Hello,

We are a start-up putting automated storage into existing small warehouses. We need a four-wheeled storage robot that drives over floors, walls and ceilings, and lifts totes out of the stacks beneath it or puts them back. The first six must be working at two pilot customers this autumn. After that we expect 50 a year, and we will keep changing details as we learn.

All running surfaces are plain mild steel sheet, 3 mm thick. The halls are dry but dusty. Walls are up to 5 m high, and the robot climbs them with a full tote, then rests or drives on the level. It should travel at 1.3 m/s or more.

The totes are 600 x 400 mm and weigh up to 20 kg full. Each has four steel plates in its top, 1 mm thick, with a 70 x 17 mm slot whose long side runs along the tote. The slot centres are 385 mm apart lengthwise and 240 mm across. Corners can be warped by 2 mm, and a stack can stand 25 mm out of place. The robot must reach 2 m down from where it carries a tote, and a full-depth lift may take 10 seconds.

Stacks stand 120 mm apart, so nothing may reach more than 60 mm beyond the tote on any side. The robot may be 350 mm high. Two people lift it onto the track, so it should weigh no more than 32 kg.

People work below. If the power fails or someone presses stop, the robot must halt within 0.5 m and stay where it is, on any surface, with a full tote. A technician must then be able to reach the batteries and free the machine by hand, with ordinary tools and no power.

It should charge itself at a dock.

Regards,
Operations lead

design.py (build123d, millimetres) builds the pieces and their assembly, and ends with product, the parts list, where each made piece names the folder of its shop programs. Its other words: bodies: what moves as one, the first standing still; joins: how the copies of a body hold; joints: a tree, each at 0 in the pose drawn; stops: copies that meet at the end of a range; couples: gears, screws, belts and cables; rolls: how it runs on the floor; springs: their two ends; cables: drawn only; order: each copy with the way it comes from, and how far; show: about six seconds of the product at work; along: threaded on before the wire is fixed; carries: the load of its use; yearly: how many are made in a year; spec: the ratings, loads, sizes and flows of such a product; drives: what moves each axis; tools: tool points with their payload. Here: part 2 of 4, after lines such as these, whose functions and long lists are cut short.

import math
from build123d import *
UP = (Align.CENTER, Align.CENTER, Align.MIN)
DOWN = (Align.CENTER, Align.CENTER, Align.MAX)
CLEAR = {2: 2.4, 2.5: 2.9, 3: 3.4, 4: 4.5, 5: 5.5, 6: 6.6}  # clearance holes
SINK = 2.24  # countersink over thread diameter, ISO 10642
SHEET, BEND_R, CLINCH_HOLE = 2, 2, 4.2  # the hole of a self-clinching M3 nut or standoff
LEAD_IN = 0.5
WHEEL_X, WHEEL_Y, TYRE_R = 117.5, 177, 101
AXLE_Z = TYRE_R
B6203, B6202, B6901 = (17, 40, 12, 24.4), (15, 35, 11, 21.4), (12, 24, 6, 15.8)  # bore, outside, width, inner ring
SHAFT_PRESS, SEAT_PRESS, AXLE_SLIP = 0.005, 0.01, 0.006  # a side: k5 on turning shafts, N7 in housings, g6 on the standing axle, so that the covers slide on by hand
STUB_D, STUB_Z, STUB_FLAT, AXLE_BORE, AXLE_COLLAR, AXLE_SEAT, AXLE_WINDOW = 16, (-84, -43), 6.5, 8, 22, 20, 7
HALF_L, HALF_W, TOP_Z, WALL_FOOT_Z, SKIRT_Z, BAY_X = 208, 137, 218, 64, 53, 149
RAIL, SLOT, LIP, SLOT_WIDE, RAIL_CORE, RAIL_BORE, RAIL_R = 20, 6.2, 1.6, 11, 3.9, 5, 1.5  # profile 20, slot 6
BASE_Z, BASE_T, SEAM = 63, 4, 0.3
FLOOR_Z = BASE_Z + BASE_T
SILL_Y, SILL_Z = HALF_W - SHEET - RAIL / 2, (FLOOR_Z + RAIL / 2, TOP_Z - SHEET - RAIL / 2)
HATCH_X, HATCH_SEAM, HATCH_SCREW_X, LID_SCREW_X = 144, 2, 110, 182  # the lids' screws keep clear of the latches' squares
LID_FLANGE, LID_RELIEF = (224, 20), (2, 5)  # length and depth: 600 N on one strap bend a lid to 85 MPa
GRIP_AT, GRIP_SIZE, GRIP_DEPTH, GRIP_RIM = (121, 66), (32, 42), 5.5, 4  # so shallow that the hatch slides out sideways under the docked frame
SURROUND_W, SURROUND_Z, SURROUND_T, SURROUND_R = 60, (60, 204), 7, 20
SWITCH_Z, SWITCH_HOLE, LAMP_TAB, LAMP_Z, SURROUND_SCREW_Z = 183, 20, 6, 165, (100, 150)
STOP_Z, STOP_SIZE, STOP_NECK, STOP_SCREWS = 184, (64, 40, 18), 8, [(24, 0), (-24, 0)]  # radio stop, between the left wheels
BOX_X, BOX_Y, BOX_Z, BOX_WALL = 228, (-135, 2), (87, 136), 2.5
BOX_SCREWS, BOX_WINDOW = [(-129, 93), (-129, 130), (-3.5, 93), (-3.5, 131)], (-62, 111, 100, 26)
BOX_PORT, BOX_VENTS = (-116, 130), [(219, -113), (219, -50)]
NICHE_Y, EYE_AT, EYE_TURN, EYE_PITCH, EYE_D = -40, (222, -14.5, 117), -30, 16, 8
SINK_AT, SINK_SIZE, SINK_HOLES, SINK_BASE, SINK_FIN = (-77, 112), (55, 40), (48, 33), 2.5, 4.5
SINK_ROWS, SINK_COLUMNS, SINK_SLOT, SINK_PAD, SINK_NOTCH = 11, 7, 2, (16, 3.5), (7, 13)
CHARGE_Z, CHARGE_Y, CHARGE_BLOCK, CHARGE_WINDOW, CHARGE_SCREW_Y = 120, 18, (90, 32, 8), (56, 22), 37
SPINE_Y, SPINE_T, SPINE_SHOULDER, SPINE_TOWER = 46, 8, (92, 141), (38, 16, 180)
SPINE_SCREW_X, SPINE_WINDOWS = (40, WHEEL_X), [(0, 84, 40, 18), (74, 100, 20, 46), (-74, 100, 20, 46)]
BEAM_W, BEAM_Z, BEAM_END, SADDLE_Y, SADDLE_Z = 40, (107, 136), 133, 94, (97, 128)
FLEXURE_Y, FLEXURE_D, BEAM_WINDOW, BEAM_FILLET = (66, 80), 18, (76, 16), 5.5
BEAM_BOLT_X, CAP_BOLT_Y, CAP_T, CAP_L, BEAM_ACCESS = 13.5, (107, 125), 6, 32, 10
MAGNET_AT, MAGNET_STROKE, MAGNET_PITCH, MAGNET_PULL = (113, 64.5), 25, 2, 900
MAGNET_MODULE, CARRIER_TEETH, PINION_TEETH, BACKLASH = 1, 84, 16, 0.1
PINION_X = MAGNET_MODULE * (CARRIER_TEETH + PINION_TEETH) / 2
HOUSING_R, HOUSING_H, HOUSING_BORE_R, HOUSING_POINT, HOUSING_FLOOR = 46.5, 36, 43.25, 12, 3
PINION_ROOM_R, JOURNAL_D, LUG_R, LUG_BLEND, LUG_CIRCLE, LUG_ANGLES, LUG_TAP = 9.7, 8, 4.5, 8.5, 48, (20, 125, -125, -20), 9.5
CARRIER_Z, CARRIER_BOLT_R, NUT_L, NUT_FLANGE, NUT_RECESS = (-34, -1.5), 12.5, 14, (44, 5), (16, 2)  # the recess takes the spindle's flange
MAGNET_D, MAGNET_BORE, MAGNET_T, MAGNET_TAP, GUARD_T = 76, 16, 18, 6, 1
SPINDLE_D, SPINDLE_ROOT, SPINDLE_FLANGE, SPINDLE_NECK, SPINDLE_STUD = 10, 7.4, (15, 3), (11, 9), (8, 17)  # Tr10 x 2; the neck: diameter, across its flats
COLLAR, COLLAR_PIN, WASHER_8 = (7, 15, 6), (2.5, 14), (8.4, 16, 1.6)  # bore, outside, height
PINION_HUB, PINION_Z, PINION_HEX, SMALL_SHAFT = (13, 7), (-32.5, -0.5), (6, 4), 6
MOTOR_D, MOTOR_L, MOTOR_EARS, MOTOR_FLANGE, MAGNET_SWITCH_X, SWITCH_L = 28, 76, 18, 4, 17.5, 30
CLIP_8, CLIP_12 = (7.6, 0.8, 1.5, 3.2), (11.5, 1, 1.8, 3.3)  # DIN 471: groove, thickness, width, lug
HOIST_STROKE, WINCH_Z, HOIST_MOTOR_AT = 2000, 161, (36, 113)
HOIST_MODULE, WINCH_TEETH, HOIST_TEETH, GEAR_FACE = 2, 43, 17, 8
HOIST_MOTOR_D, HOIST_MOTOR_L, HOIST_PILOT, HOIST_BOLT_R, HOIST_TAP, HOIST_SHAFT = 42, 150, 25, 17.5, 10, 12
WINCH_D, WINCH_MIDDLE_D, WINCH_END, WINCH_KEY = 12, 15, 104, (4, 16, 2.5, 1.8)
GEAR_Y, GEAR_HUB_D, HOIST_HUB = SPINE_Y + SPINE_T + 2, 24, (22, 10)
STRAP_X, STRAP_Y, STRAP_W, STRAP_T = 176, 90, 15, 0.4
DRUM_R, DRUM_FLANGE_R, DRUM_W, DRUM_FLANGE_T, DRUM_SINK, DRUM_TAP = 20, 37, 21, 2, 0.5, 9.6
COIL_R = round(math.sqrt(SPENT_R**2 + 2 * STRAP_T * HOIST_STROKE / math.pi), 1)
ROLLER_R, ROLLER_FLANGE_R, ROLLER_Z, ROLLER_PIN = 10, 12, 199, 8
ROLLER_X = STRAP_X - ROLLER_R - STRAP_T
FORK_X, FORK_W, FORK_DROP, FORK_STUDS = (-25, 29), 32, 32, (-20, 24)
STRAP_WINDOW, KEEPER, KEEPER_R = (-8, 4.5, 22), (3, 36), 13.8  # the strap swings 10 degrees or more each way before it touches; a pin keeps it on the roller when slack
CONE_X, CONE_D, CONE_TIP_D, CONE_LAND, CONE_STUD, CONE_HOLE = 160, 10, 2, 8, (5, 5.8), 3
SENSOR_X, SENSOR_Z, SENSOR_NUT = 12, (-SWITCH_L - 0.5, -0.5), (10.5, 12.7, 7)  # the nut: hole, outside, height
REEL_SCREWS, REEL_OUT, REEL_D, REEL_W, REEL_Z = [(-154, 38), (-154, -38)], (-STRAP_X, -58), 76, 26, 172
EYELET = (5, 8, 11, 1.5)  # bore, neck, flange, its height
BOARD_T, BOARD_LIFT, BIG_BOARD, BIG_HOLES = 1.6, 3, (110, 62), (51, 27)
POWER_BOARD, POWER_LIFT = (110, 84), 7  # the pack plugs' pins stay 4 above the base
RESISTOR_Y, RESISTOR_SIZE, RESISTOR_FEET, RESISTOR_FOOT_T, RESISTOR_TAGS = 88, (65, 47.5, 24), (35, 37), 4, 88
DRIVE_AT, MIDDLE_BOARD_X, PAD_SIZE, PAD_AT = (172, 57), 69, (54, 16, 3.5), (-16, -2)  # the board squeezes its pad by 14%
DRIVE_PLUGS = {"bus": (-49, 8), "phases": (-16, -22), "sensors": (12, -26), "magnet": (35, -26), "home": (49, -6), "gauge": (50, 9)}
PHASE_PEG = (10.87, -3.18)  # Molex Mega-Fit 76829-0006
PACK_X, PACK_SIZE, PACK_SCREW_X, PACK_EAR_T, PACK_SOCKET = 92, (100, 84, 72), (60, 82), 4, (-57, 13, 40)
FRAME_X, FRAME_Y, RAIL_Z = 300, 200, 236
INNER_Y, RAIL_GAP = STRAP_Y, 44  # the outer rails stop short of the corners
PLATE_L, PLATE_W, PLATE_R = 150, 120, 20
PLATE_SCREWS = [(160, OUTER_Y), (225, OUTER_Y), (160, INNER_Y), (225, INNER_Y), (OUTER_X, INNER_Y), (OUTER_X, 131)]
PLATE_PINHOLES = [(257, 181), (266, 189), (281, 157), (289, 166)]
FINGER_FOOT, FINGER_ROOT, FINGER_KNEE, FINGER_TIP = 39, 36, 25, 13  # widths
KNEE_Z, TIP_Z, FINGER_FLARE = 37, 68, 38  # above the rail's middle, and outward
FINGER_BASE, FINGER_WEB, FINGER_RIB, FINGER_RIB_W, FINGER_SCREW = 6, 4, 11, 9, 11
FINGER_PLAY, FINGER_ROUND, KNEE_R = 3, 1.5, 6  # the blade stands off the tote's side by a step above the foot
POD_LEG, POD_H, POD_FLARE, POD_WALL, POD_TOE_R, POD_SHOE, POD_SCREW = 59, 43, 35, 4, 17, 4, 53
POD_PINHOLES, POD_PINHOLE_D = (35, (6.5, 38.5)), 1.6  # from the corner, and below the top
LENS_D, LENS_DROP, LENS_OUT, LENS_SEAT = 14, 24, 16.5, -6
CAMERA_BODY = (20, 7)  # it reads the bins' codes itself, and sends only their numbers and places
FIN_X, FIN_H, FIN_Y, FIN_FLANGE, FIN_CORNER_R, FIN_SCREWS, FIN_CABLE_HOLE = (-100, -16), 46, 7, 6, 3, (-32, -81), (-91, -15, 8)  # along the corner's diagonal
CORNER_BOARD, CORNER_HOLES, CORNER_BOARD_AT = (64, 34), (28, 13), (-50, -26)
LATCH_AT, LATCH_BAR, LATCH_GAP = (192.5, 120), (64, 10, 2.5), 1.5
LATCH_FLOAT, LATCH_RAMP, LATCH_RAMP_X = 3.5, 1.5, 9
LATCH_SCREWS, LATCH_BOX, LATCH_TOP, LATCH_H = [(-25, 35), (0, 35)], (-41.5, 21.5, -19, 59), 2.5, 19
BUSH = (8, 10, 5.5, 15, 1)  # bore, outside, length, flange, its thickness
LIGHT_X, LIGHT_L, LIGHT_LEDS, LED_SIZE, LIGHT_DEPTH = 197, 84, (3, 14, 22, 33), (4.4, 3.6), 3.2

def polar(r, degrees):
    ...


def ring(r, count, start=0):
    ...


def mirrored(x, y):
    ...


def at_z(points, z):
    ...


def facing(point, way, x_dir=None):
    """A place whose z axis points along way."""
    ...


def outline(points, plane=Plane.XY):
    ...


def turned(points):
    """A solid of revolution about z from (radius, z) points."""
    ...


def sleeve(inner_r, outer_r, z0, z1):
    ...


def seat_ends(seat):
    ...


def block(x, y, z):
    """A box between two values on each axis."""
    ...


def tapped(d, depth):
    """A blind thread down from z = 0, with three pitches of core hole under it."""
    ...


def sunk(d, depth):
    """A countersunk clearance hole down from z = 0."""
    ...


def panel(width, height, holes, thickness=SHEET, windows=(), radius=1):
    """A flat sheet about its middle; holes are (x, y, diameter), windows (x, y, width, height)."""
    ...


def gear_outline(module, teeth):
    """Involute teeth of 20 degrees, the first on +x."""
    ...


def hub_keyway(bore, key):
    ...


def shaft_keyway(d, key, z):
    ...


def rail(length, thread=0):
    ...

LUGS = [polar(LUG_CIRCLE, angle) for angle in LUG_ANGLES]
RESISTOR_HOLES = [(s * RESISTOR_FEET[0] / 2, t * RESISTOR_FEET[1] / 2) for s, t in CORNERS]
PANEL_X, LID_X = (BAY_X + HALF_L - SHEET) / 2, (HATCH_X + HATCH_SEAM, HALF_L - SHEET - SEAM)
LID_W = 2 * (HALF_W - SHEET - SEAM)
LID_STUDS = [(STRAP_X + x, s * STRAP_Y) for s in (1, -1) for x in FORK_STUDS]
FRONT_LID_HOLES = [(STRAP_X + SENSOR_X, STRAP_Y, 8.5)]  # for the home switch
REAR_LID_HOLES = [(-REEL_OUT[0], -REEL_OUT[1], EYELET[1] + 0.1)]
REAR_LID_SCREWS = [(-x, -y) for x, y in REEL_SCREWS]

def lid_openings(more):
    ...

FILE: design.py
def end_lid(more, screws=()):
    """Drawn where the front one lies, its underside at z = 0. The flange between the rails carries the rollers' pull."""
    (length, depth), fold = LID_FLANGE, LID_X[0] + BEND_R + SHEET
    with BuildPart() as lid:
        add(block(LID_X, (-LID_W / 2, LID_W / 2), (0, SHEET)))
        add(block((LID_X[0], fold), (-length / 2, length / 2), (0, SHEET)), mode=Mode.SUBTRACT)
        with BuildSketch(Plane.XZ):
            with Locations((LID_X[0], SHEET)):
                RectangleRounded(2 * depth, 2 * depth, BEND_R + SHEET, align=(Align.MIN, Align.MAX))
            with Locations((LID_X[0] + SHEET, 0)):
                RectangleRounded(2 * depth, 2 * depth, BEND_R, align=(Align.MIN, Align.MAX), mode=Mode.SUBTRACT)
            with Locations((LID_X[0], SHEET)):
                Rectangle(BEND_R + SHEET, depth, align=(Align.MIN, Align.MAX), mode=Mode.INTERSECT)
        extrude(amount=length / 2, both=True)
        extrude(lid_openings(more), amount=SHEET, dir=(0, 0, 1), mode=Mode.SUBTRACT)
        for points, d in ((LID_STUDS, 4), (screws, CLEAR[3])):
            for point in points:
                with Locations(point):
                    Cylinder(d / 2, SHEET, align=UP, mode=Mode.SUBTRACT)
    return lid.part


def make_front_lid():
    return end_lid(FRONT_LID_HOLES)


def make_rear_lid():
    return end_lid(REAR_LID_HOLES, REAR_LID_SCREWS)


def make_hatch():
    return panel(2 * HATCH_X, LID_W, [(*p, CLEAR[5]) for p in mirrored(HATCH_SCREW_X, SILL_Y)], windows=[(*GRIP_AT, GRIP_SIZE[0] + 0.4, GRIP_SIZE[1] + 0.4)])


def make_hatch_grip():
    w, h = GRIP_SIZE
    with BuildPart() as grip:
        with BuildSketch():
            RectangleRounded(w + 2 * GRIP_RIM, h + 2 * GRIP_RIM, 2)
        extrude(amount=1.2)
        with BuildSketch():
            RectangleRounded(w, h, 3)
        extrude(amount=-GRIP_DEPTH)
        with BuildSketch(Plane.XY.offset(1.5 - GRIP_DEPTH)):
            RectangleRounded(w - 3, h - 3, 1.5)
        extrude(amount=GRIP_DEPTH, mode=Mode.SUBTRACT)
        add(block((w / 2 - 9, w / 2), (-h / 2, h / 2), (0, 1.2)))  # the fingers hook under this lip
    return grip.part


def make_switch_surround():
    """z = 0 lies on the wall; y is the height above the floor."""
    middle, height = sum(SURROUND_Z) / 2, SURROUND_Z[1] - SURROUND_Z[0]
    with BuildPart() as surround:
        with BuildSketch():
            with Locations((0, middle)):
                RectangleRounded(SURROUND_W, height, SURROUND_R)
        extrude(amount=SURROUND_T)
        fillet(surround.edges().group_by(Axis.Z)[-1], 1.2)
        with BuildSketch():
            with Locations((0, middle)):
                RectangleRounded(SURROUND_W - 4, height - 4, SURROUND_R - 2)
            with Locations(*[(0, z) for z in SURROUND_SCREW_Z]):
                Circle(3.5, mode=Mode.SUBTRACT)
        extrude(amount=SURROUND_T - 2, mode=Mode.SUBTRACT)
        with Locations(*[(0, z) for z in SURROUND_SCREW_Z]):
            Cylinder(0.85, SURROUND_T - 1.2, align=UP, mode=Mode.SUBTRACT)
        for z, d in ((SWITCH_Z, SWITCH_HOLE), (LAMP_Z, 3.2)):
            with Locations((0, z)):
                Hole(d / 2)
    return surround.part


def make_switch_body():
    r = SWITCH_HOLE / 2 - 0.15
    with BuildPart() as body:
        Cylinder(11.5, 2, align=UP)
        fillet(body.edges().group_by(Axis.Z)[-1], 1)
        Cylinder(r, 14, align=DOWN)
        for s in (1, -1):  # sprung wings
            extrude(outline([(s * (r - 1), -2), (s * r, -2), (s * (r + 0.9), -3), (s * (r - 0.2), -13), (s * (r - 1), -13)], Plane.XZ), amount=2.5, both=True)
        Sphere(8.5, mode=Mode.SUBTRACT)
        with Locations(*[(0, y, -13.5) for y in (-LAMP_TAB, -2, 2, LAMP_TAB)]):  # the contact's tabs between the lamp's
            Box(4.8, 0.8, 8.5, align=DOWN)
    return body.part


def make_switch_rocker():
    with BuildPart() as rocker:
        Sphere(8.3)
        extrude(outline([(-9, 1.8), (0, 1.8), (9, 5), (9, -3.5), (-9, -3.5)], Plane.YZ), amount=9, both=True, mode=Mode.INTERSECT)
    return rocker.part


def make_lamp():
    with BuildPart() as lamp:
        add(turned([(0, 0), (1.9, 0), (1.9, 1), (1.5, 1), (1.5, 3.7), (1.05, 4.7), (0, 5.15)]))
        with Locations((1.25, 0), (-1.25, 0)):
            Box(0.5, 0.5, 4, align=DOWN)
    return lamp.part


def make_stop_receiver():
    """z = 0 lies on the wall; its neck leads the cable through."""
    width, height, depth = STOP_SIZE
    with BuildPart() as receiver:
        Box(width, height, depth, align=UP)
        fillet(receiver.edges().filter_by(Axis.Z), 4)
        Cylinder(STOP_NECK / 2, SHEET + 1, align=DOWN)
        with Locations(*STOP_SCREWS):
            Cylinder(1.5, 5, align=UP, mode=Mode.SUBTRACT)
    return receiver.part


EYE = Pos(*EYE_AT) * facing((0, 0, 0), (*polar(1, EYE_TURN), 0), (0, 0, 1))
SINK_PLACE = facing((BOX_X, *SINK_AT), (1, 0, 0), (0, 1, 0))
SINK_SCREWS = mirrored(SINK_HOLES[0] / 2, SINK_HOLES[1] / 2)


def niche(grow):
    """The recess with the slanted wall that the front camera looks out of."""
    nx, ny = polar(1, EYE_TURN)
    wall_y = lambda x: EYE_AT[1] - (grow + (x - EYE_AT[0]) * nx) / ny
    back, front = HALF_L + BOX_WALL - grow, BOX_X + 1
    with BuildPart() as recess:
        extrude(outline([(front, NICHE_Y - grow), (front, wall_y(front)), (back, wall_y(back)), (back, NICHE_Y - grow)], Plane.XY.offset(BOX_Z[0] + BOX_WALL - grow)), amount=BOX_Z[1] - BOX_Z[0], dir=(0, 0, 1))
    return recess.part


def make_computer_box():
    with BuildPart() as box:
        add(block((HALF_L, BOX_X), BOX_Y, BOX_Z))
        with BuildPart(mode=Mode.SUBTRACT):
            add(block((HALF_L, BOX_X - BOX_WALL), (BOX_Y[0] + BOX_WALL, BOX_Y[1] - 2), (BOX_Z[0] + BOX_WALL, BOX_Z[1] - BOX_WALL)))
            add(niche(BOX_WALL), mode=Mode.SUBTRACT)
            for y, z in BOX_SCREWS:
                add(block((HALF_L, BOX_X), (y - 4, y + 4), (z - 4, z + 4)), mode=Mode.SUBTRACT)
        add(niche(0), mode=Mode.SUBTRACT)
        with Locations(*[facing((HALF_L, y, z), (1, 0, 0)) for y, z in BOX_SCREWS]):
            Cylinder(1.15, 10, align=UP, mode=Mode.SUBTRACT)
        with Locations(facing((BOX_X, *BOX_PORT), (1, 0, 0))):
            Cylinder(3, BOX_WALL, align=DOWN, mode=Mode.SUBTRACT)
        with Locations(*at_z(BOX_VENTS, BOX_Z[1])):
            Cylinder(2.5, BOX_WALL, align=DOWN, mode=Mode.SUBTRACT)
        with Locations(SINK_PLACE):
            Box(SINK_PAD[0] + 2, SINK_PAD[0] + 2, BOX_WALL, align=DOWN, mode=Mode.SUBTRACT)
            with Locations(*SINK_SCREWS):
                Cylinder(CLEAR[2.5] / 2, BOX_WALL, align=DOWN, mode=Mode.SUBTRACT)
        with Locations(EYE):
            Cylinder(EYE_D / 2 + 0.2, BOX_WALL, align=DOWN, mode=Mode.SUBTRACT)
            with Locations(*mirrored(EYE_PITCH / 2, EYE_PITCH / 2)):
                Cylinder(CLEAR[2] / 2, BOX_WALL, align=DOWN, mode=Mode.SUBTRACT)
    return box.part


SINK_ROW_Y = [(k - SINK_ROWS / 2) * (SINK_SIZE[1] + SINK_SLOT) / SINK_ROWS for k in range(1, SINK_ROWS)]
SINK_COLUMN_X = [(k - SINK_COLUMNS / 2) * (SINK_SIZE[0] + SINK_SLOT) / SINK_COLUMNS for k in range(1, SINK_COLUMNS)]
SINK_CORNER = (SINK_COLUMN_X[-1], SINK_ROW_Y[-2])  # the fins beyond give way to the screws


def sink_outline():
    with BuildSketch() as plate:
        Rectangle(*SINK_SIZE)
        with Locations((-SINK_SIZE[0] / 2, 0)):
            RectangleRounded(2 * SINK_NOTCH[0], SINK_NOTCH[1], 3.5, mode=Mode.SUBTRACT)  # room for the antenna
    return plate.sketch


def make_heat_sink():
    with BuildPart() as sink:
        extrude(sink_outline(), amount=SINK_BASE + SINK_FIN)
        with BuildSketch(Plane.XY.offset(SINK_BASE)):
            with Locations(*[(0, y) for y in SINK_ROW_Y]):
                Rectangle(SINK_SIZE[0], SINK_SLOT)
            with Locations(*[(x, 0) for x in SINK_COLUMN_X]):
                Rectangle(SINK_SLOT, SINK_SIZE[1])
            with Locations(*mirrored(SINK_CORNER[0] + 5, SINK_CORNER[1] + 5)):
                Rectangle(10, 10)
        extrude(amount=SINK_FIN, mode=Mode.SUBTRACT)
        Box(SINK_PAD[0], SINK_PAD[0], SINK_PAD[1], align=DOWN)
        with Locations(*SINK_SCREWS):
            Hole(CLEAR[2.5] / 2)
    return sink.part


def make_computer():
    """Module with radio and inertial sensor on its carrier; z = 0 is the heat sink's underside"""
    with BuildPart() as computer:
        add(block((-42, 31), (-20, 20), (-13.6, -12)))
        add(block((-21, 21), (-19, 19), (-12, -6)))
        add(block((-8, 8), (-8, 8), (-6, -SINK_PAD[1])))
        add(block((-20, 0), (-4, 4), (-19, -13.6)))  # supply and CAN socket
        with Locations(*at_z(SINK_SCREWS, -BOX_WALL)):
            Cylinder(2.5, 10, align=DOWN)
            Cylinder(1.25, 7, align=DOWN, mode=Mode.SUBTRACT)
    return computer.part


def make_front_camera():
    with BuildPart() as camera:
        with Locations((0, 0, -BOX_WALL)):
            Box(20, 20, 3.5, align=DOWN)
            Cylinder(EYE_D / 2, BOX_WALL + 0.8, align=UP)
        with Locations(*mirrored(EYE_PITCH / 2, EYE_PITCH / 2)):
            Hole(1, 10)
        with Locations((0, 0, 0.8)):
            Cylinder(2, 0.6, align=DOWN, mode=Mode.SUBTRACT)
    return camera.part


def make_charge_block():
    with BuildPart() as carrier:
        with BuildSketch():
            RectangleRounded(*CHARGE_BLOCK[:2], 6)
        extrude(amount=CHARGE_BLOCK[2])
        with BuildSketch():
            RectangleRounded(CHARGE_WINDOW[0] - 0.6, CHARGE_WINDOW[1] - 0.6, 3)
        extrude(amount=-SHEET - 1)
        with Locations((CHARGE_Y, 0), (-CHARGE_Y, 0)):
            Hole(3.1)
        with Locations((CHARGE_SCREW_Y, 0), (-CHARGE_SCREW_Y, 0)):
            Hole(1.15)
    return carrier.part


CONTACT = [(8, 3), (9, 2), (9, 0), (3, 0), (3, -23), (2.5, -23.5)]
TERMINAL_Z, TERMINAL_T, TERMINAL_L, TERMINAL_BARREL = -SHEET - 4, 0.75, 21, 3.3


def make_charge_contact():
    return turned([(0, CONTACT[0][1]), *CONTACT, (0, CONTACT[-1][1])])


def make_ring_terminal():
    with BuildPart() as terminal:
        add(sleeve(3.2, 5.8, 0, TERMINAL_T))
        add(block((4, TERMINAL_L - 9), (-1.4, 1.4), (0, TERMINAL_T)))
        with Locations(facing((TERMINAL_L, 0, TERMINAL_BARREL / 2), (1, 0, 0))):
            Cylinder(TERMINAL_BARREL / 2 + 0.5, 10, align=DOWN)
            Cylinder(TERMINAL_BARREL / 2, 5, align=DOWN, mode=Mode.SUBTRACT)
    return terminal.part


SPINE_TAPS = [*[(s * x, FLOOR_Z, -1, 5, 13.5) for s in (1, -1) for x in SPINE_SCREW_X],
              *[(s * WHEEL_X + t * BEAM_BOLT_X, BEAM_Z[0], 1, 5, 12.5) for s in (1, -1) for t in (1, -1)],
              *[(s * x, SPINE_SHOULDER[1], 1, 4, 9.5) for s in (1, -1) for x in PACK_SCREW_X]]  # x, height, facing up or down, thread, depth
HOIST_BOLTS = [(HOIST_MOTOR_AT[0] + x, HOIST_MOTOR_AT[1] + y) for x, y in ring(HOIST_BOLT_R, 4, 45)]
SPINE_BORES = [(0, WINCH_Z, B6901[1] - 3), (*HOIST_MOTOR_AT, HOIST_PILOT + 0.05), (-HOIST_MOTOR_AT[0], HOIST_MOTOR_AT[1], HOIST_MOTOR_D + 2)]


def spine_outline():
    end, (shoulder_x, shoulder_z), (tower_x, top_x, top_z) = WHEEL_X + BEAM_W / 2, SPINE_SHOULDER, SPINE_TOWER
    half = [(end, FLOOR_Z), (end, BEAM_Z[0]), (shoulder_x, BEAM_Z[0]), (shoulder_x, shoulder_z), (tower_x, shoulder_z), (top_x, top_z)]
    with BuildSketch() as side:
        add(outline(half + [(-x, z) for x, z in half[::-1]]))
        fillet([v for v in side.vertices() if abs(v.X) < end - 1], 4.5)
        for x, z, w, h in SPINE_WINDOWS:
            with Locations((x, z)):
                RectangleRounded(w, h, 6, mode=Mode.SUBTRACT)
        for x, z, d in SPINE_BORES:
            with Locations((x, z)):
                Circle(d / 2, mode=Mode.SUBTRACT)
    return side.sketch


def make_spine():
    """y is the height above the floor, z runs outward. The motor bolts to one spine and passes through the other."""
    with BuildPart() as spine:
        extrude(spine_outline(), amount=SPINE_T, dir=(0, 0, 1))
        seat_r = B6901[1] / 2 - SEAT_PRESS
        with Locations((0, WINCH_Z, SPINE_T)):
            add(turned([(0, 0), (seat_r + LEAD_IN, 0), (seat_r, -LEAD_IN), (seat_r, -B6901[2]), (0, -B6901[2])]), mode=Mode.SUBTRACT)
        with Locations(*at_z(HOIST_BOLTS, SPINE_T)):
            add(sunk(4, SPINE_T), mode=Mode.SUBTRACT)
        for x, z, way, d, depth in SPINE_TAPS:
            with Locations(facing((x, z, SPINE_T / 2), (0, way, 0))):
                add(tapped(d, depth), mode=Mode.SUBTRACT)
    return spine.part


BEAM_ROOT_HOLES = mirrored(BEAM_BOLT_X, SPINE_Y + SPINE_T / 2)
BEAM_CAP_HOLES = [p for y in CAP_BOLT_Y for p in mirrored(BEAM_BOLT_X, y)]
BEAM_ACCESS_HOLES = [(0, s * BIG_HOLES[1]) for s in (1, -1)]
SADDLE_STEP_Y = SADDLE_Y + 1


def beam_outline():
    """Seen along the robot. Each half is a double flexure whose strain gives that wheel's load."""
    half = [(SADDLE_Y, BEAM_Z[0]), (SADDLE_Y, SADDLE_Z[0]), (BEAM_END, SADDLE_Z[0]), (BEAM_END, SADDLE_Z[1]), (SADDLE_STEP_Y, SADDLE_Z[1]), (SADDLE_STEP_Y, BEAM_Z[1])]
    middle = sum(BEAM_Z) / 2
    with BuildSketch() as side:
        add(outline(half + [(-y, z) for y, z in half[::-1]]))
        fillet([v for v in side.vertices() if abs(v.X) < BEAM_END - 1 and BEAM_Z[0] - 1 < v.Y < BEAM_Z[1] - 1], BEAM_FILLET)
        with Locations((0, middle)):
            RectangleRounded(*BEAM_WINDOW, BEAM_FILLET + 1, mode=Mode.SUBTRACT)
            for s in (1, -1):
                with Locations(*[(s * y, 0) for y in FLEXURE_Y]):
                    Circle(FLEXURE_D / 2, mode=Mode.SUBTRACT)
    return side.sketch


def make_axle_beam():
    with BuildPart() as beam:
        with BuildSketch(Plane.YZ):
            add(beam_outline())
        extrude(amount=BEAM_W / 2, both=True)
        for s in (1, -1):
            with BuildPart(mode=Mode.SUBTRACT):  # the axle's bed, cut with a ball mill
                with BuildSketch(Plane((0, s * SADDLE_Y, AXLE_Z - STUB_D / 2), x_dir=(0, 0, 1), z_dir=(0, s, 0))):
                    SlotOverall(2 * STUB_D, STUB_D)
                extrude(amount=BEAM_END - SADDLE_Y)
                with Locations((0, s * SADDLE_Y, AXLE_Z)):
                    Sphere(STUB_D / 2)
                    Cylinder(STUB_D / 2, STUB_D, align=DOWN)
        for points, d in ((BEAM_ROOT_HOLES, 5), (BEAM_CAP_HOLES, 6)):
            with Locations(*at_z(points, BEAM_Z[1])):
                Hole(CLEAR[d] / 2)
        with Locations(*at_z(BEAM_ACCESS_HOLES, BEAM_Z[1])):  # a driver reaches the board's screws through these
            Hole(BEAM_ACCESS / 2)
    return beam.part


CAP_HOLES = mirrored(BEAM_BOLT_X, (CAP_BOLT_Y[1] - CAP_BOLT_Y[0]) / 2)


def make_axle_cap():
    return panel(BEAM_W, CAP_L, [(*p, 6) for p in CAP_HOLES], CAP_T, radius=3)


def make_strain_gauge():
    return block((-8, 8), (-11, 11), (0, 1))


# ---------------------------------------------------------------- magnet unit

HOUSING_TIP = PINION_X + HOUSING_POINT * math.sqrt(2)


def housing_outline():
    """A teardrop with a square point, swollen at the screws."""
    reach, blend = HOUSING_R + LUG_BLEND, LUG_R + LUG_BLEND
    spread = math.degrees(math.acos((LUG_CIRCLE**2 + reach**2 - blend**2) / (2 * LUG_CIRCLE * reach)))  # from a lug to the centre of its blend
    flank = polar(LUG_CIRCLE, LUG_ANGLES[0])
    touch = [(flank[0] + LUG_R * math.sqrt(0.5), s * (flank[1] + LUG_R * math.sqrt(0.5))) for s in (1, -1)]
    with BuildSketch() as drop:
        for angle in LUG_ANGLES:
            add(outline([(0, 0), polar(reach, angle - spread), polar(LUG_CIRCLE, angle), polar(reach, angle + spread)]))
        with Locations(*[polar(reach, angle + s * spread) for angle in LUG_ANGLES for s in (1, -1)]):
            Circle(LUG_BLEND, mode=Mode.SUBTRACT)
        Circle(HOUSING_R)
        with Locations(*LUGS):
            Circle(LUG_R)
        add(outline([(HOUSING_TIP, 0), touch[0], flank, (0, 0), (flank[0], -flank[1]), touch[1]]))
        fillet(drop.vertices().sort_by(Axis.X)[-1], 1.5)
    return drop.sketch


def make_magnet_housing():
    with BuildPart() as housing:
        extrude(housing_outline(), amount=HOUSING_H, dir=(0, 0, -1))
        Hole(HOUSING_BORE_R)
        with Locations((PINION_X, 0)):
            Cylinder(PINION_ROOM_R, HOUSING_H - HOUSING_FLOOR, align=DOWN, mode=Mode.SUBTRACT)
            Hole(JOURNAL_D / 2)
        with Locations(*LUGS):
            add(tapped(4, LUG_TAP), mode=Mode.SUBTRACT)
    return housing.part


NUT_END_Z, FLANGE_Z, BACK_Z = CARRIER_Z[1] - NUT_L, CARRIER_Z[1] - NUT_FLANGE[1], CARRIER_Z[0] + GUARD_T + MAGNET_T
CARRIER_BORE = [(MAGNET_D / 2 + 0.1 + LEAD_IN, CARRIER_Z[0]), (MAGNET_D / 2 + 0.1, CARRIER_Z[0] + LEAD_IN), (MAGNET_D / 2 + 0.1, BACK_Z), (MAGNET_BORE / 2, BACK_Z), (MAGNET_BORE / 2, FLANGE_Z)]
CARRIER_RECESS = [(NUT_FLANGE[0] / 2 + 0.3, CARRIER_Z[1]), (NUT_FLANGE[0] / 2 + 0.3, FLANGE_Z)]
CARRIER_BOLTS = ring(CARRIER_BOLT_R, 3)


def make_magnet_carrier():
    with BuildPart() as carrier:
        with BuildSketch(Plane.XY.offset(CARRIER_Z[0])):
            add(gear_outline(MAGNET_MODULE, CARRIER_TEETH))
        extrude(amount=CARRIER_Z[1] - CARRIER_Z[0])
        add(turned([(0, CARRIER_Z[0]), *CARRIER_BORE, *CARRIER_RECESS[::-1], (0, CARRIER_Z[1])]), mode=Mode.SUBTRACT)
        with Locations(*at_z(CARRIER_BOLTS, CARRIER_Z[1])):
            Hole(CLEAR[3] / 2)
    return carrier.part


NUT_R = MAGNET_BORE / 2 - 0.04
NUT_OUTSIDE = [(NUT_R - LEAD_IN, NUT_END_Z), (NUT_R, NUT_END_Z + LEAD_IN), (NUT_R, FLANGE_Z), (NUT_FLANGE[0] / 2, FLANGE_Z), (NUT_FLANGE[0] / 2, CARRIER_Z[1])]
NUT_THREAD_Z = CARRIER_Z[1] - NUT_RECESS[1]
NUT_INSIDE = [(NUT_RECESS[0] / 2, CARRIER_Z[1]), (NUT_RECESS[0] / 2, NUT_THREAD_Z)]


def make_magnet_nut():
    """The magnet hangs from its flange on three screws, so the carrier between them bears only torque. The flange is the home switch's target."""
    with BuildPart() as nut:
        add(turned([(SPINDLE_D / 2, NUT_END_Z), *NUT_OUTSIDE, *NUT_INSIDE, (SPINDLE_D / 2, NUT_THREAD_Z)]))
        with Locations(*at_z(CARRIER_BOLTS, CARRIER_Z[1])):
            add(sunk(3, NUT_FLANGE[1]), mode=Mode.SUBTRACT)
    return nut.part


def make_magnet():
    with BuildPart() as magnet:
        add(sleeve(MAGNET_BORE / 2, MAGNET_D / 2, 0, MAGNET_T))
        with Locations(*at_z(CARRIER_BOLTS, MAGNET_T)):
            Cylinder(1.5, MAGNET_TAP, align=DOWN, mode=Mode.SUBTRACT)
    return magnet.part


def make_magnet_guard():
    return sleeve(MAGNET_BORE / 2, MAGNET_D / 2 - 0.1, 0, GUARD_T)


SPINDLE_STOP_Z = NUT_END_Z - MAGNET_STROKE
SPINDLE_END_Z, COLLAR_PIN_Z, NECK_Z = SPINDLE_STOP_Z - COLLAR[2], SPINDLE_STOP_Z - COLLAR[2] / 2, BASE_T - 0.5
SPINDLE_RELIEF = (-SPINDLE_FLANGE[1] - 1.5 * MAGNET_PITCH, -SPINDLE_FLANGE[1])
SPINDLE_TOP = [(SPINDLE_STUD[0] / 2 - 0.8, SPINDLE_STUD[1]), (SPINDLE_STUD[0] / 2, SPINDLE_STUD[1] - 0.8), (SPINDLE_STUD[0] / 2, NECK_Z),
               (SPINDLE_NECK[0] / 2 - LEAD_IN, NECK_Z), (SPINDLE_NECK[0] / 2, NECK_Z - LEAD_IN), (SPINDLE_NECK[0] / 2, 0), (SPINDLE_FLANGE[0] / 2, 0)]
SPINDLE_TIP = [(COLLAR[0] / 2 - LEAD_IN, SPINDLE_END_Z), (COLLAR[0] / 2 - 0.02, SPINDLE_END_Z + LEAD_IN), (COLLAR[0] / 2 - 0.02, SPINDLE_STOP_Z), (SPINDLE_ROOT / 2 + 0.3, SPINDLE_STOP_Z),
               (SPINDLE_D / 2, SPINDLE_STOP_Z + 1), (SPINDLE_D / 2, -SPINDLE_FLANGE[1]), (SPINDLE_FLANGE[0] / 2, -SPINDLE_FLANGE[1])]


def make_magnet_spindle():
    """The flats of its neck key it in the base."""
    with BuildPart() as spindle:
        add(turned([(0, SPINDLE_STUD[1]), *SPINDLE_TOP, *SPINDLE_TIP[::-1], (0, SPINDLE_END_Z)]))
        add(sleeve(SPINDLE_ROOT / 2, SPINDLE_D, *SPINDLE_RELIEF), mode=Mode.SUBTRACT)
        for s in (1, -1):
            add(block((-SPINDLE_D, SPINDLE_D), (s * SPINDLE_NECK[1] / 2, s * SPINDLE_D), (0, NECK_Z)), mode=Mode.SUBTRACT)
        with Locations(facing((0, 0, COLLAR_PIN_Z), (1, 0, 0))):
            Cylinder(COLLAR_PIN[0] / 2, COLLAR[1], mode=Mode.SUBTRACT)
    return spindle.part


def make_spindle_collar():
    """The stroke's end. The drive nears both ends at a third of its current, so it can always back off."""
    with BuildPart() as collar:
        add(sleeve(COLLAR[0] / 2, COLLAR[1] / 2, SPINDLE_END_Z, SPINDLE_STOP_Z))
        with Locations(facing((0, 0, COLLAR_PIN_Z), (1, 0, 0))):
            Cylinder(COLLAR_PIN[0] / 2, COLLAR[1], mode=Mode.SUBTRACT)
    return collar.part


def make_magnet_switch():
    """Its face is flush with the base's underside, 1.5 from the nut's flange when the magnet is in."""
    return sleeve(0, 4, 0, SWITCH_L)


PINION_SET_Z, PINION_BORE_L = PINION_Z[1] - PINION_HUB[1] / 2, 10
PINION_END_Z = -HOUSING_H - PINION_HEX[1]
PINION_JOURNAL = [(JOURNAL_D / 2 - LEAD_IN, -HOUSING_H), (JOURNAL_D / 2 - 0.04, LEAD_IN - HOUSING_H), (JOURNAL_D / 2 - 0.04, PINION_Z[0])]


def make_magnet_pinion():
    with BuildPart() as pinion:
        with BuildSketch(Plane.XY.offset(PINION_Z[0])):
            add(gear_outline(MAGNET_MODULE, PINION_TEETH))
        extrude(amount=PINION_Z[1] - PINION_HUB[1] - PINION_Z[0])
        add(turned([(0, PINION_Z[1]), (PINION_HUB[0] / 2, PINION_Z[1]), (PINION_HUB[0] / 2, PINION_Z[0]), *PINION_JOURNAL[::-1], (0, -HOUSING_H)]))
        with BuildSketch(Plane.XY.offset(PINION_END_Z)):
            RegularPolygon(PINION_HEX[0] / 2, 6, major_radius=False)
        extrude(amount=PINION_HEX[1])
        with Locations((0, 0, PINION_Z[1])):
            Cylinder(SMALL_SHAFT / 2, PINION_BORE_L, align=DOWN, mode=Mode.SUBTRACT)
            Cylinder(SMALL_SHAFT / 2 - 0.05, PINION_BORE_L + 0.6, align=DOWN, mode=Mode.SUBTRACT)
        with Locations(facing((0, 0, PINION_SET_Z), (1, 0, 0))):
            Cylinder(1.5, PINION_HUB[0], align=UP, mode=Mode.SUBTRACT)
    return pinion.part


def make_magnet_motor():
    with BuildPart() as motor:
        with BuildSketch():
            SlotOverall(2 * MOTOR_EARS + 8, 12)
        extrude(amount=MOTOR_FLANGE)
        Cylinder(MOTOR_D / 2, MOTOR_L, align=UP)
        Cylinder(PINION_ROOM_R - 0.1, 2, align=DOWN)
        with Locations((MOTOR_EARS, 0), (-MOTOR_EARS, 0)):
            Hole(CLEAR[3] / 2)
        with Locations((0, 0, -2)):
            Cylinder(SMALL_SHAFT / 2 + 0.03, 12, align=UP, mode=Mode.SUBTRACT)
    return motor.part


def make_magnet_motor_shaft():
    with BuildPart() as shaft:
        add(sleeve(0, SMALL_SHAFT / 2 - 0.01, -13, 10))
        add(block((SMALL_SHAFT / 2 - 0.5, SMALL_SHAFT), (-SMALL_SHAFT, SMALL_SHAFT), (-13, -4)), mode=Mode.SUBTRACT)  # the set screw's flat
    return shaft.part


# ---------------------------------------------------------------- hoist

BEARING_Y, DRUM_Y = SPINE_Y + SPINE_T - B6901[2], (STRAP_Y - DRUM_W / 2, STRAP_Y + DRUM_W / 2)
WINCH_GROOVE = (DRUM_Y[1] + 0.2, DRUM_Y[1] + 0.3 + CLIP_12[1])
WINCH_KEYS = [STRAP_Y, -STRAP_Y, (GEAR_Y + DRUM_Y[0]) / 2]
WINCH_SEAT = (WINCH_D / 2 + SHAFT_PRESS, BEARING_Y, SPINE_Y + SPINE_T - LEAD_IN)
WINCH_HALF = [(WINCH_D / 2 - LEAD_IN, WINCH_END), (WINCH_D / 2 - 0.015, WINCH_END - LEAD_IN), (WINCH_D / 2 - 0.015, SPINE_Y + SPINE_T), *seat_ends(WINCH_SEAT)[::-1], (WINCH_MIDDLE_D / 2, BEARING_Y)]

def make_winch_shaft():
    with BuildPart() as shaft:
        add(turned([(0, WINCH_END), *WINCH_HALF, *[(r, -z) for r, z in WINCH_HALF[::-1]], (0, -WINCH_END)]))
        for s in (1, -1):
            add(sleeve(CLIP_12[0] / 2, WINCH_D, s * WINCH_GROOVE[0], s * WINCH_GROOVE[1]), mode=Mode.SUBTRACT)
        for z in WINCH_KEYS:
            add(shaft_keyway(WINCH_D, WINCH_KEY, z), mode=Mode.SUBTRACT)
    return shaft.part


GEAR_HOLES, GEAR_BOSS_R = (ring(25, 6, 30), 18), 9


def make_winch_gear():
    with BuildPart() as gear:
        with BuildSketch(Plane.XY.offset(GEAR_Y)):
            add(gear_outline(HOIST_MODULE, WINCH_TEETH))
            with Locations(*GEAR_HOLES[0]):
                Circle(GEAR_HOLES[1] / 2, mode=Mode.SUBTRACT)
        extrude(amount=GEAR_FACE)
        add(sleeve(0, GEAR_HUB_D / 2, GEAR_Y, DRUM_Y[0]))
        add(sleeve(0, GEAR_BOSS_R, SPINE_Y + SPINE_T, GEAR_Y))
        add(hub_bore(WINCH_D, SPINE_Y + SPINE_T, DRUM_Y[0]), mode=Mode.SUBTRACT)
        add(hub_keyway(WINCH_D, WINCH_KEY), mode=Mode.SUBTRACT)
    return gear.part


def hub_bore(d, z0, z1):
    """A reamed bore with a lead-in at each end."""
    return turned([(0, z0), (d / 2 + LEAD_IN, z0), (d / 2, z0 + LEAD_IN), (d / 2, z1 - LEAD_IN), (d / 2 + LEAD_IN, z1), (0, z1)])


def make_winch_spacer():
    return sleeve(WINCH_D / 2 + 0.1, WINCH_MIDDLE_D / 2, SPINE_Y + SPINE_T, DRUM_Y[0])


HOIST_END = GEAR_Y + GEAR_FACE + HOIST_HUB[1]
HOIST_SET_Z, HOIST_KEY_Z = HOIST_END - HOIST_HUB[1] / 2, (GEAR_Y + HOIST_END) / 2


def make_hoist_pinion():
    with BuildPart() as pinion:
        with BuildSketch(Plane.XY.offset(GEAR_Y)):
            add(gear_outline(HOIST_MODULE, HOIST_TEETH))
        extrude(amount=GEAR_FACE)
        add(sleeve(0, HOIST_HUB[0] / 2, GEAR_Y, HOIST_END))
        add(hub_bore(HOIST_SHAFT, GEAR_Y, HOIST_END), mode=Mode.SUBTRACT)
        add(hub_keyway(HOIST_SHAFT, WINCH_KEY), mode=Mode.SUBTRACT)
        with Locations(facing((0, 0, HOIST_SET_Z), (0, 1, 0))):
            Cylinder(2.5, HOIST_HUB[0], align=UP, mode=Mode.SUBTRACT)
    return pinion.part


def make_hoist_motor():
    r, back = HOIST_MOTOR_D / 2, SPINE_Y - HOIST_MOTOR_L
    with BuildPart() as motor:  # gear head, motor, brake and encoder in a row
        add(turned([(HOIST_SHAFT / 2 + 0.03, SPINE_Y + 2), (HOIST_PILOT / 2, SPINE_Y + 2), (HOIST_PILOT / 2, SPINE_Y), (r, SPINE_Y), (r, 4), (r - 1, 4), (r - 1, 2), (r, 2), (r, -66), (r - 1.5, -66),
                    (r - 1.5, -90), (r - 4, -90), (r - 4, back), (0, back), (0, SPINE_Y - 15), (HOIST_SHAFT / 2 + 0.03, SPINE_Y - 15)]))
        with Locations(*at_z(ring(HOIST_BOLT_R, 4, 45), SPINE_Y)):
            Cylinder(2, HOIST_TAP, align=DOWN, mode=Mode.SUBTRACT)
        add(block((-4, 4), (0, r + 30), (-71, -68)))  # the brake's hand release, reached through the hatch
    return motor.part


def make_hoist_motor_shaft():
    with BuildPart() as shaft:
        add(sleeve(0, HOIST_SHAFT / 2 - 0.01, SPINE_Y - 15, HOIST_END + 1))
        add(shaft_keyway(HOIST_SHAFT, WINCH_KEY, HOIST_KEY_Z), mode=Mode.SUBTRACT)
    return shaft.part


def make_drum():
    inside = DRUM_W / 2 - DRUM_FLANGE_T
    with BuildPart() as drum:
        add(sleeve(0, DRUM_FLANGE_R, -DRUM_W / 2, DRUM_W / 2))
        add(sleeve(DRUM_R, DRUM_FLANGE_R, -inside, inside), mode=Mode.SUBTRACT)
        add(hub_bore(WINCH_D, -DRUM_W / 2, DRUM_W / 2), mode=Mode.SUBTRACT)
        add(hub_keyway(WINCH_D, WINCH_KEY), mode=Mode.SUBTRACT)
        with Locations(facing((-DRUM_R, 0, 0), (-1, 0, 0))):  # a screw holds the strap, 30 off its middle: the inner half goes half a turn further
            add(tapped(4, DRUM_TAP), mode=Mode.SUBTRACT)
            Cone(2, SINK * 2 + DRUM_SINK, SINK * 2 + DRUM_SINK - 2, align=DOWN, mode=Mode.SUBTRACT)
    return drum.part


def make_strap_coil():
    return sleeve(DRUM_R, COIL_R, -STRAP_W / 2, STRAP_W / 2)


ROLLER_HALF = [(6, FORK_W / 2 - 0.3), (6, 12), (ROLLER_FLANGE_R, 12), (ROLLER_FLANGE_R, 9), (ROLLER_R, 9)]


def make_roller():
    half = [(ROLLER_PIN / 2 + 0.1, ROLLER_HALF[0][1]), *ROLLER_HALF]
    return turned(half + [(r, -z) for r, z in half[::-1]])


PIN_HEAD_Z = FORK_W / 2 + SHEET
PIN_GROOVE = (-PIN_HEAD_Z - 0.4 - CLIP_8[1], -PIN_HEAD_Z - 0.3)
PIN_PROFILE = [(ROLLER_PIN / 2 - LEAD_IN, PIN_GROOVE[0] - 2), (ROLLER_PIN / 2 - 0.03, PIN_GROOVE[0] - 1.5), (ROLLER_PIN / 2 - 0.03, PIN_HEAD_Z), (5.5, PIN_HEAD_Z), (5.5, PIN_HEAD_Z + 2)]


def make_roller_pin():
    with BuildPart() as pin:
        add(turned([(0, PIN_PROFILE[0][1]), *PIN_PROFILE, (0, PIN_PROFILE[-1][1])]))
        add(sleeve(CLIP_8[0] / 2, ROLLER_PIN, *PIN_GROOVE), mode=Mode.SUBTRACT)
    return pin.part


FORK_HOLES = [*[(x, 0, CLEAR[4]) for x in FORK_STUDS], (SENSOR_X, 0, SENSOR_NUT[0])]
FORK_PIN = (ROLLER_X - STRAP_X, TOP_Z - SHEET - ROLLER_Z)  # along, and below the lid
FORK_KEEPER = tuple(a + b for a, b in zip(FORK_PIN, polar(KEEPER_R, 45)))


def strap_window():
    x0, x1, width = STRAP_WINDOW
    with BuildSketch() as window:
        with Locations(((x0 + x1) / 2, 0)):
            RectangleRounded(x1 - x0, width, 3)
    return window.sketch


def fork_openings():
    with BuildSketch() as openings:
        add(strap_window())
        for x, y, d in FORK_HOLES:
            with Locations((x, y)):
                Circle(d / 2)
    return openings.sketch


def make_roller_fork():
    """About the strap, under the lid."""
    outer = FORK_W / 2 + SHEET
    with BuildPart() as fork:
        with BuildSketch(Plane.YZ.offset(FORK_X[0])):
            RectangleRounded(2 * outer, 4 * FORK_DROP, BEND_R + SHEET, align=(Align.CENTER, Align.MAX))
            with Locations((0, -SHEET)):
                RectangleRounded(FORK_W, 4 * FORK_DROP, BEND_R, align=(Align.CENTER, Align.MAX), mode=Mode.SUBTRACT)
            Rectangle(4 * outer, FORK_DROP, align=(Align.CENTER, Align.MAX), mode=Mode.INTERSECT)
        extrude(amount=FORK_X[1] - FORK_X[0])
        extrude(fork_openings(), amount=-SHEET, mode=Mode.SUBTRACT)
        for (x, drop), d in ((FORK_PIN, ROLLER_PIN + 0.2), (FORK_KEEPER, KEEPER[0])):
            with Locations(facing((x, 0, -drop), (0, 1, 0))):
                Cylinder(d / 2, 2 * outer, mode=Mode.SUBTRACT)
    return fork.part


CONE_H = round(CONE_LAND + (CONE_D - CONE_TIP_D) / 2 * math.sqrt(3), 1)
CONE = [(CONE_TIP_D / 2, CONE_H), (CONE_D / 2, CONE_LAND), (CONE_D / 2, 0)]
CONE_FOOT = [(CONE_STUD[0] / 2 - LEAD_IN, -CONE_STUD[1]), (CONE_STUD[0] / 2, LEAD_IN - CONE_STUD[1]), (CONE_STUD[0] / 2, 0)]


def make_dock_cone():
    """It is the lid's inner screw as well, tightened by a bar through its cross hole."""
    with BuildPart() as cone:
        add(turned([(0, CONE_H), *CONE, *CONE_FOOT[::-1], (0, -CONE_STUD[1])]))
        with Locations(facing((0, 0, CONE_HOLE), (1, 0, 0))):
            Cylinder(CONE_HOLE / 2, CONE_D, mode=Mode.SUBTRACT)
    return cone.part


def make_home_switch():
    """z = 0 is the lid's top. It sees the floor of an anchor, and is set to trip 1.5 before that lands."""
    return sleeve(0, 4, *SENSOR_Z)


def make_switch_nut():
    """z = 0 is the fork's underside."""
    return turned([(4, 1.4), (SENSOR_NUT[0] / 2 + 0.04, 1.4), (SENSOR_NUT[0] / 2 + 0.04, 0), (SENSOR_NUT[1] / 2, 0), (SENSOR_NUT[1] / 2, -SENSOR_NUT[2]), (4, -SENSOR_NUT[2])])


REEL_AXIS, SLIP_RING = (REEL_OUT[0], REEL_OUT[1] + REEL_D / 2 - 2), (9, 28)  # radius, reach


def make_cable_reel():
    x, y = REEL_AXIS
    with BuildPart() as reel:
        with Locations(facing((x, y, REEL_Z), (1, 0, 0))):
            Cylinder(REEL_D / 2, REEL_W)
            Cylinder(*SLIP_RING, align=UP)
        add(block((x - 6, x + 6), (REEL_OUT[1] - 4, y), (REEL_Z, REEL_Z + 28)))  # the cable's guide
        add(block((x + REEL_W / 2, x + REEL_W / 2 + 3), (y - 16, y + 30), (REEL_Z, TOP_Z - SHEET)))
        add(block((x + REEL_W / 2, REEL_SCREWS[0][0] + 3.5), (REEL_SCREWS[1][1] - 6, REEL_SCREWS[0][1] + 6), (TOP_Z - SHEET - 4, TOP_Z - SHEET)))
        with Locations(*at_z(REEL_SCREWS, TOP_Z)):
            Hole(1.5, 6)
    return reel.part


def make_cable_eyelet():
    """The reel's cable runs through its polished, rounded bore."""
    bore, neck, flange, height = EYELET
    with BuildPart() as eyelet:
        add(turned([(bore / 2, height), (flange / 2, height), (flange / 2, 0), (neck / 2, 0), (neck / 2, -2 * SHEET), (bore / 2, -2 * SHEET)]))
        fillet([edge for edge in eyelet.edges().filter_by(GeomType.CIRCLE) if abs(edge.radius - bore / 2) < 0.01], 1.2)
    return eyelet.part


def make_grommet():
    return turned([(2.5, 1.5), (5.5, 1.5), (5.5, 0), (4, 0), (4, -SHEET), (5.5, -SHEET), (5.5, -SHEET - 1.5), (2.5, -SHEET - 1.5)])


# ---------------------------------------------------------------- electrics

def big_board(size, *pegs):
    return panel(*size, [*[(*p, 3.2) for p in mirrored(*BIG_HOLES)], *pegs], BOARD_T, radius=2)


def make_drive_board():
    x, y = DRIVE_PLUGS["phases"]
    return big_board(BIG_BOARD, *[(x + s * PHASE_PEG[0], y + PHASE_PEG[1], 3) for s in (-1, 1)])


def make_power_board():
    return big_board(POWER_BOARD)


def make_corner_board():
    return panel(*CORNER_BOARD, [(*p, 3.2) for p in mirrored(*CORNER_HOLES)], BOARD_T, radius=2)


def make_thermal_pad():
    return panel(*PAD_SIZE[:2], [], PAD_SIZE[2])


def make_brake_resistor():
    """The base plate is its heat sink."""
    length, width, height = RESISTOR_SIZE
    with BuildPart() as resistor:
        Box(length, width, RESISTOR_FOOT_T, align=UP)
        Box(length, height + 2, height, align=UP)
        with Locations(facing((0, 0, height / 2), (1, 0, 0))):
            Cylinder(2, RESISTOR_TAGS)
        with Locations(*RESISTOR_HOLES):
            Hole(CLEAR[4] / 2)
    return resistor.part


def make_battery():
    length, width, height = PACK_SIZE
    ear_y = SPINE_Y + SPINE_T / 2
    with BuildPart() as pack:
        Box(length, width, height, align=UP)
        fillet(pack.edges().filter_by(Axis.Z), 5)
        add(block((PACK_SCREW_X[0] - PACK_X - 6, PACK_SCREW_X[1] - PACK_X + 6), (-ear_y - 5, ear_y + 5), (0, PACK_EAR_T)))
        with Locations(PACK_SOCKET):  # XT60 socket
            Box(10, 16, 8, align=(Align.MIN, Align.CENTER, Align.CENTER))
        with Locations(*[(x - PACK_X, s * ear_y) for x in PACK_SCREW_X for s in (1, -1)]):
            Hole(CLEAR[4] / 2)
    return pack.part


# ---------------------------------------------------------------- gripper frame

OUTER_RAIL_L, INNER_RAIL_L, END_RAIL_L = 2 * (FRAME_X - RAIL_GAP), 2 * (FRAME_X - RAIL) - 0.6, 2 * (FRAME_Y - RAIL_GAP)


def make_outer_rail():
    return rail(OUTER_RAIL_L)


def make_inner_rail():
    return rail(INNER_RAIL_L)


def make_end_rail():
    return rail(END_RAIL_L)


PLATE_STANDOFFS = [(LATCH_AT[0] + x, LATCH_AT[1] + y) for x, y in LATCH_SCREWS]
PLATE_FIN_HOLES = [(FRAME_X + polar(s, 45)[0], FRAME_Y + polar(s, 45)[1]) for s in FIN_SCREWS]


def make_corner_plate():
    """Drawn where the front left one lies; turned over, it fits the next corner."""
    with BuildPart() as plate:
        with BuildSketch() as flat:
            with Locations((FRAME_X, FRAME_Y)):
                Rectangle(PLATE_L, PLATE_W, align=(Align.MAX, Align.MAX))
            corners = flat.vertices().sort_by(Axis((0, 0, 0), (1, 1, 0)))
            fillet(corners[:-1], 2)
            fillet(flat.vertices().sort_by(Axis((0, 0, 0), (1, 1, 0)))[-1], PLATE_R)
            for points, d in ((PLATE_SCREWS, CLEAR[5]), (PLATE_FIN_HOLES, CLEAR[3]), (PLATE_STANDOFFS, CLINCH_HOLE), (PLATE_PINHOLES, 2), ([LATCH_AT], BUSH[1])):
                with Locations(*points):
                    Circle(d / 2, mode=Mode.SUBTRACT)
        extrude(amount=SHEET)
    return plate.part


def finger_side(back):
    """The blade's side view: outward along x from its guide face; back is its thickness at the foot."""
    heel = (back / 2 + 16, KNEE_Z + 11 - back / 2)
    with BuildSketch(Plane.XZ) as side:
        with BuildLine():
            Polyline((back, 8), (back, -RAIL / 2), (0, -RAIL / 2), (0, KNEE_Z), (FINGER_FLARE, TIP_Z), (FINGER_FLARE + 2.5, TIP_Z - 1), (FINGER_FLARE + 3, TIP_Z - 3.5), heel)
            ThreePointArc(heel, (0.85 * back + 5, KNEE_Z - 10), (back, 8))
        make_face()
        fillet([v for v in side.vertices() if abs(v.X) < 0.01 and v.Y > 0], KNEE_R)
    return side.sketch


def finger_blade():
    front = [(FINGER_FOOT / 2, -RAIL / 2), (FINGER_ROOT / 2, RAIL / 2), (FINGER_KNEE / 2, KNEE_Z), (FINGER_TIP / 2, TIP_Z)]
    flute = [(FINGER_RIB_W / 2, -RAIL / 2 + 3), (FINGER_FOOT / 2 - 3, -RAIL / 2 + 3), (FINGER_ROOT / 2 - 2, RAIL / 2), (FINGER_KNEE / 2 - 2.5, KNEE_Z), (FINGER_RIB_W / 2, TIP_Z - 8)]
    web = [(FINGER_WEB, -RAIL), (FINGER_WEB, KNEE_Z - 2), (FINGER_FLARE + 7, TIP_Z), (-FINGER_FLARE, TIP_Z), (-FINGER_FLARE, -RAIL)]
    with BuildPart() as rib:
        extrude(finger_side(FINGER_RIB), amount=FINGER_RIB_W / 2, both=True)
    with BuildPart() as blade:
        extrude(finger_side(FINGER_BASE), amount=FINGER_FOOT / 2, both=True)
        extrude(outline(front + [(-y, z) for y, z in front[::-1]], Plane.YZ), amount=2 * FINGER_FLARE, both=True, mode=Mode.INTERSECT)
        guide = [face for face in blade.faces() if face.normal_at().X < -0.3]
        fillet([edge for face in guide for edge in face.edges() if abs(edge.center().Y) > 1], FINGER_ROUND)
        add(block((-FINGER_PLAY, FINGER_BASE), (-FINGER_FOOT / 2, FINGER_FOOT / 2), (-RAIL / 2, RAIL / 2 + SHEET)))
        with BuildPart(mode=Mode.SUBTRACT):  # a flute at each side of the rib
            for s in (1, -1):
                extrude(outline([(s * y, z) for y, z in flute], Plane.YZ), amount=2 * FINGER_FLARE, dir=(1, 0, 0))
            extrude(outline(web, Plane.XZ), amount=FINGER_FOOT, both=True, mode=Mode.SUBTRACT)
        add(rib.part)
    return blade.part


def make_finger():
    """x = 0 lies on the rail."""
    blade = finger_blade()
    with BuildPart() as finger:
        with Locations((FINGER_PLAY, 0)):
            add(blade)
        with Locations(*[facing((0, s * FINGER_SCREW, 0), (1, 0, 0)) for s in (1, -1)]):
            Cylinder(CLEAR[5] / 2, RAIL, mode=Mode.SUBTRACT)
    return finger.part


def skirt(inset=0):
    """The pod's flared body about the frame's corner."""
    sections = []
    for out, z in ((1 - inset, 0), (1 + POD_FLARE - inset, -POD_H)):
        with BuildSketch(Plane.XY.offset(z)) as section:
            with Locations((out, out)):
                Rectangle(POD_LEG + out + 10, POD_LEG + out + 10, align=(Align.MAX, Align.MAX))
            fillet(section.vertices().sort_by(Axis((0, 0, 0), (1, 1, 0)))[-1], PLATE_R + out)
        sections.append(section.sketch)
    with BuildPart() as body:
        loft(sections, ruled=True)
    return body.part


LENS = facing((0, 0, -LENS_DROP), (1, 1, 0), (0, 0, 1))


def make_pod():
    """About the frame's corner at the rails' top; the corner points along +x +y."""
    with BuildPart() as backing:  # a shoe round each rail's end, and the camera's boss
        along, across = (-POD_LEG, POD_SHOE - RAIL_GAP), (-RAIL - POD_SHOE, POD_FLARE)
        add([block(along, across, (-RAIL, 0)), block(across, along, (-RAIL, 0))])
        with Locations(LENS * Pos(0, 0, LENS_SEAT)):
            Cylinder(LENS_D / 2 + 3, 2 * LENS_OUT, align=UP)
    with BuildPart() as pod:
        add(skirt())
        with BuildPart(mode=Mode.SUBTRACT):
            add(skirt(POD_WALL))
            add(backing.part, mode=Mode.SUBTRACT)
        for plane in (Plane.XZ, Plane.YZ):
            with BuildSketch(plane) as side:
                with Locations((-POD_LEG, 0)):
                    Rectangle(2 * POD_LEG, POD_H, align=(Align.MIN, Align.MAX))
                fillet(side.vertices().group_by(Axis.X)[0].sort_by(Axis.Y)[0], POD_TOE_R)
            extrude(amount=2 * POD_LEG, both=True, mode=Mode.INTERSECT)
        along, across = (-2 * POD_LEG, 0.3 - RAIL_GAP), (-RAIL, 0.3)
        add([block(along, across, (-RAIL - 0.3, 0)), block(across, along, (-RAIL - 0.3, 0))], mode=Mode.SUBTRACT)
        with Locations(*POD_SCREWS):
            Cylinder(CLEAR[5] / 2, POD_SHOE, align=DOWN, mode=Mode.SUBTRACT)
        with Locations(facing((-RAIL_GAP, -LIGHT_DEPTH, -RAIL / 2), (1, 0, 0)), facing((-LIGHT_DEPTH, -RAIL_GAP, -RAIL / 2), (0, 1, 0))):
            Cylinder(2, POD_SHOE, align=UP, mode=Mode.SUBTRACT)  # for the light strip's lead
        with Locations(LENS * Pos(0, 0, LENS_SEAT)):
            Cylinder(LENS_D / 2 + 0.15, POD_LEG, align=UP, mode=Mode.SUBTRACT)
        back, drops = POD_PINHOLES
        flank = [(1 + POD_FLARE * drop / POD_H, -drop) for drop in drops]
        with Locations(*[facing((-back, out, z), (0, POD_H, POD_FLARE)) for out, z in flank], *[facing((out, -back, z), (POD_H, 0, POD_FLARE)) for out, z in flank]):
            Cylinder(POD_PINHOLE_D / 2, 2 * POD_WALL, mode=Mode.SUBTRACT)
    return pod.part


POD_SCREWS = [facing((-POD_SCREW, -RAIL - POD_SHOE, -RAIL / 2), (0, -1, 0), (1, 0, 0)), facing((-RAIL - POD_SHOE, -POD_SCREW, -RAIL / 2), (-1, 0, 0), (0, 1, 0))]


def make_pod_camera():
    r = LENS_D / 2  # barrel of an M12 lens
    with BuildPart() as camera:
        add(turned([(0, LENS_SEAT), (r, LENS_SEAT), (r, LENS_OUT - 4), (r - 1.5, LENS_OUT - 1.2), (r - 3, LENS_OUT), (r - 3.5, LENS_OUT - 0.6), (2, LENS_OUT - 0.1), (0, LENS_OUT)]))
        with Locations((0, 0, LENS_SEAT)):
            Box(CAMERA_BODY[0], *CAMERA_BODY, align=DOWN)
    return camera.part


FIN_BOARD_HOLES = [(CORNER_BOARD_AT[0] + x, CORNER_BOARD_AT[1] + z) for x, z in mirrored(*CORNER_HOLES)]


def make_fin():
    """x runs out along the corner's diagonal; z = 0 is the plate's underside."""
    with BuildPart() as fin:
        with BuildSketch(Plane.YZ.offset(FIN_X[0])):
            with Locations((FIN_Y + SHEET, 0)):
                RectangleRounded(2 * FIN_H, 2 * FIN_H, BEND_R + SHEET, align=(Align.MAX, Align.MAX))
            with Locations((FIN_Y, -SHEET)):
                RectangleRounded(2 * FIN_H, 2 * FIN_H, BEND_R, align=(Align.MAX, Align.MAX), mode=Mode.SUBTRACT)
            with Locations((-FIN_FLANGE, 0)):
                Rectangle(FIN_H, FIN_H, align=(Align.MIN, Align.MAX), mode=Mode.INTERSECT)
        extrude(amount=FIN_X[1] - FIN_X[0])
        fillet(fin.edges().filter_by(Axis.Y).group_by(Axis.Z)[0], FIN_CORNER_R)
        with Locations(*[(x, 0) for x in FIN_SCREWS]):
            Cylinder(CLINCH_HOLE / 2, SHEET, align=DOWN, mode=Mode.SUBTRACT)
        with Locations(*[facing((x, FIN_Y, z), (0, 1, 0)) for x, z in FIN_BOARD_HOLES]):
            Cylinder(CLINCH_HOLE / 2, SHEET, align=UP, mode=Mode.SUBTRACT)
        with Locations(facing((FIN_CABLE_HOLE[0], FIN_Y, FIN_CABLE_HOLE[1]), (0, 1, 0))):
            Cylinder(FIN_CABLE_HOLE[2] / 2, SHEET, align=UP, mode=Mode.SUBTRACT)
    return fin.part


LATCH_CLIP_Z = -LATCH_TOP - BUSH[4] - LATCH_FLOAT
LATCH_GROOVE = (LATCH_CLIP_Z - CLIP_8[1] - 0.05, LATCH_CLIP_Z + 0.05)
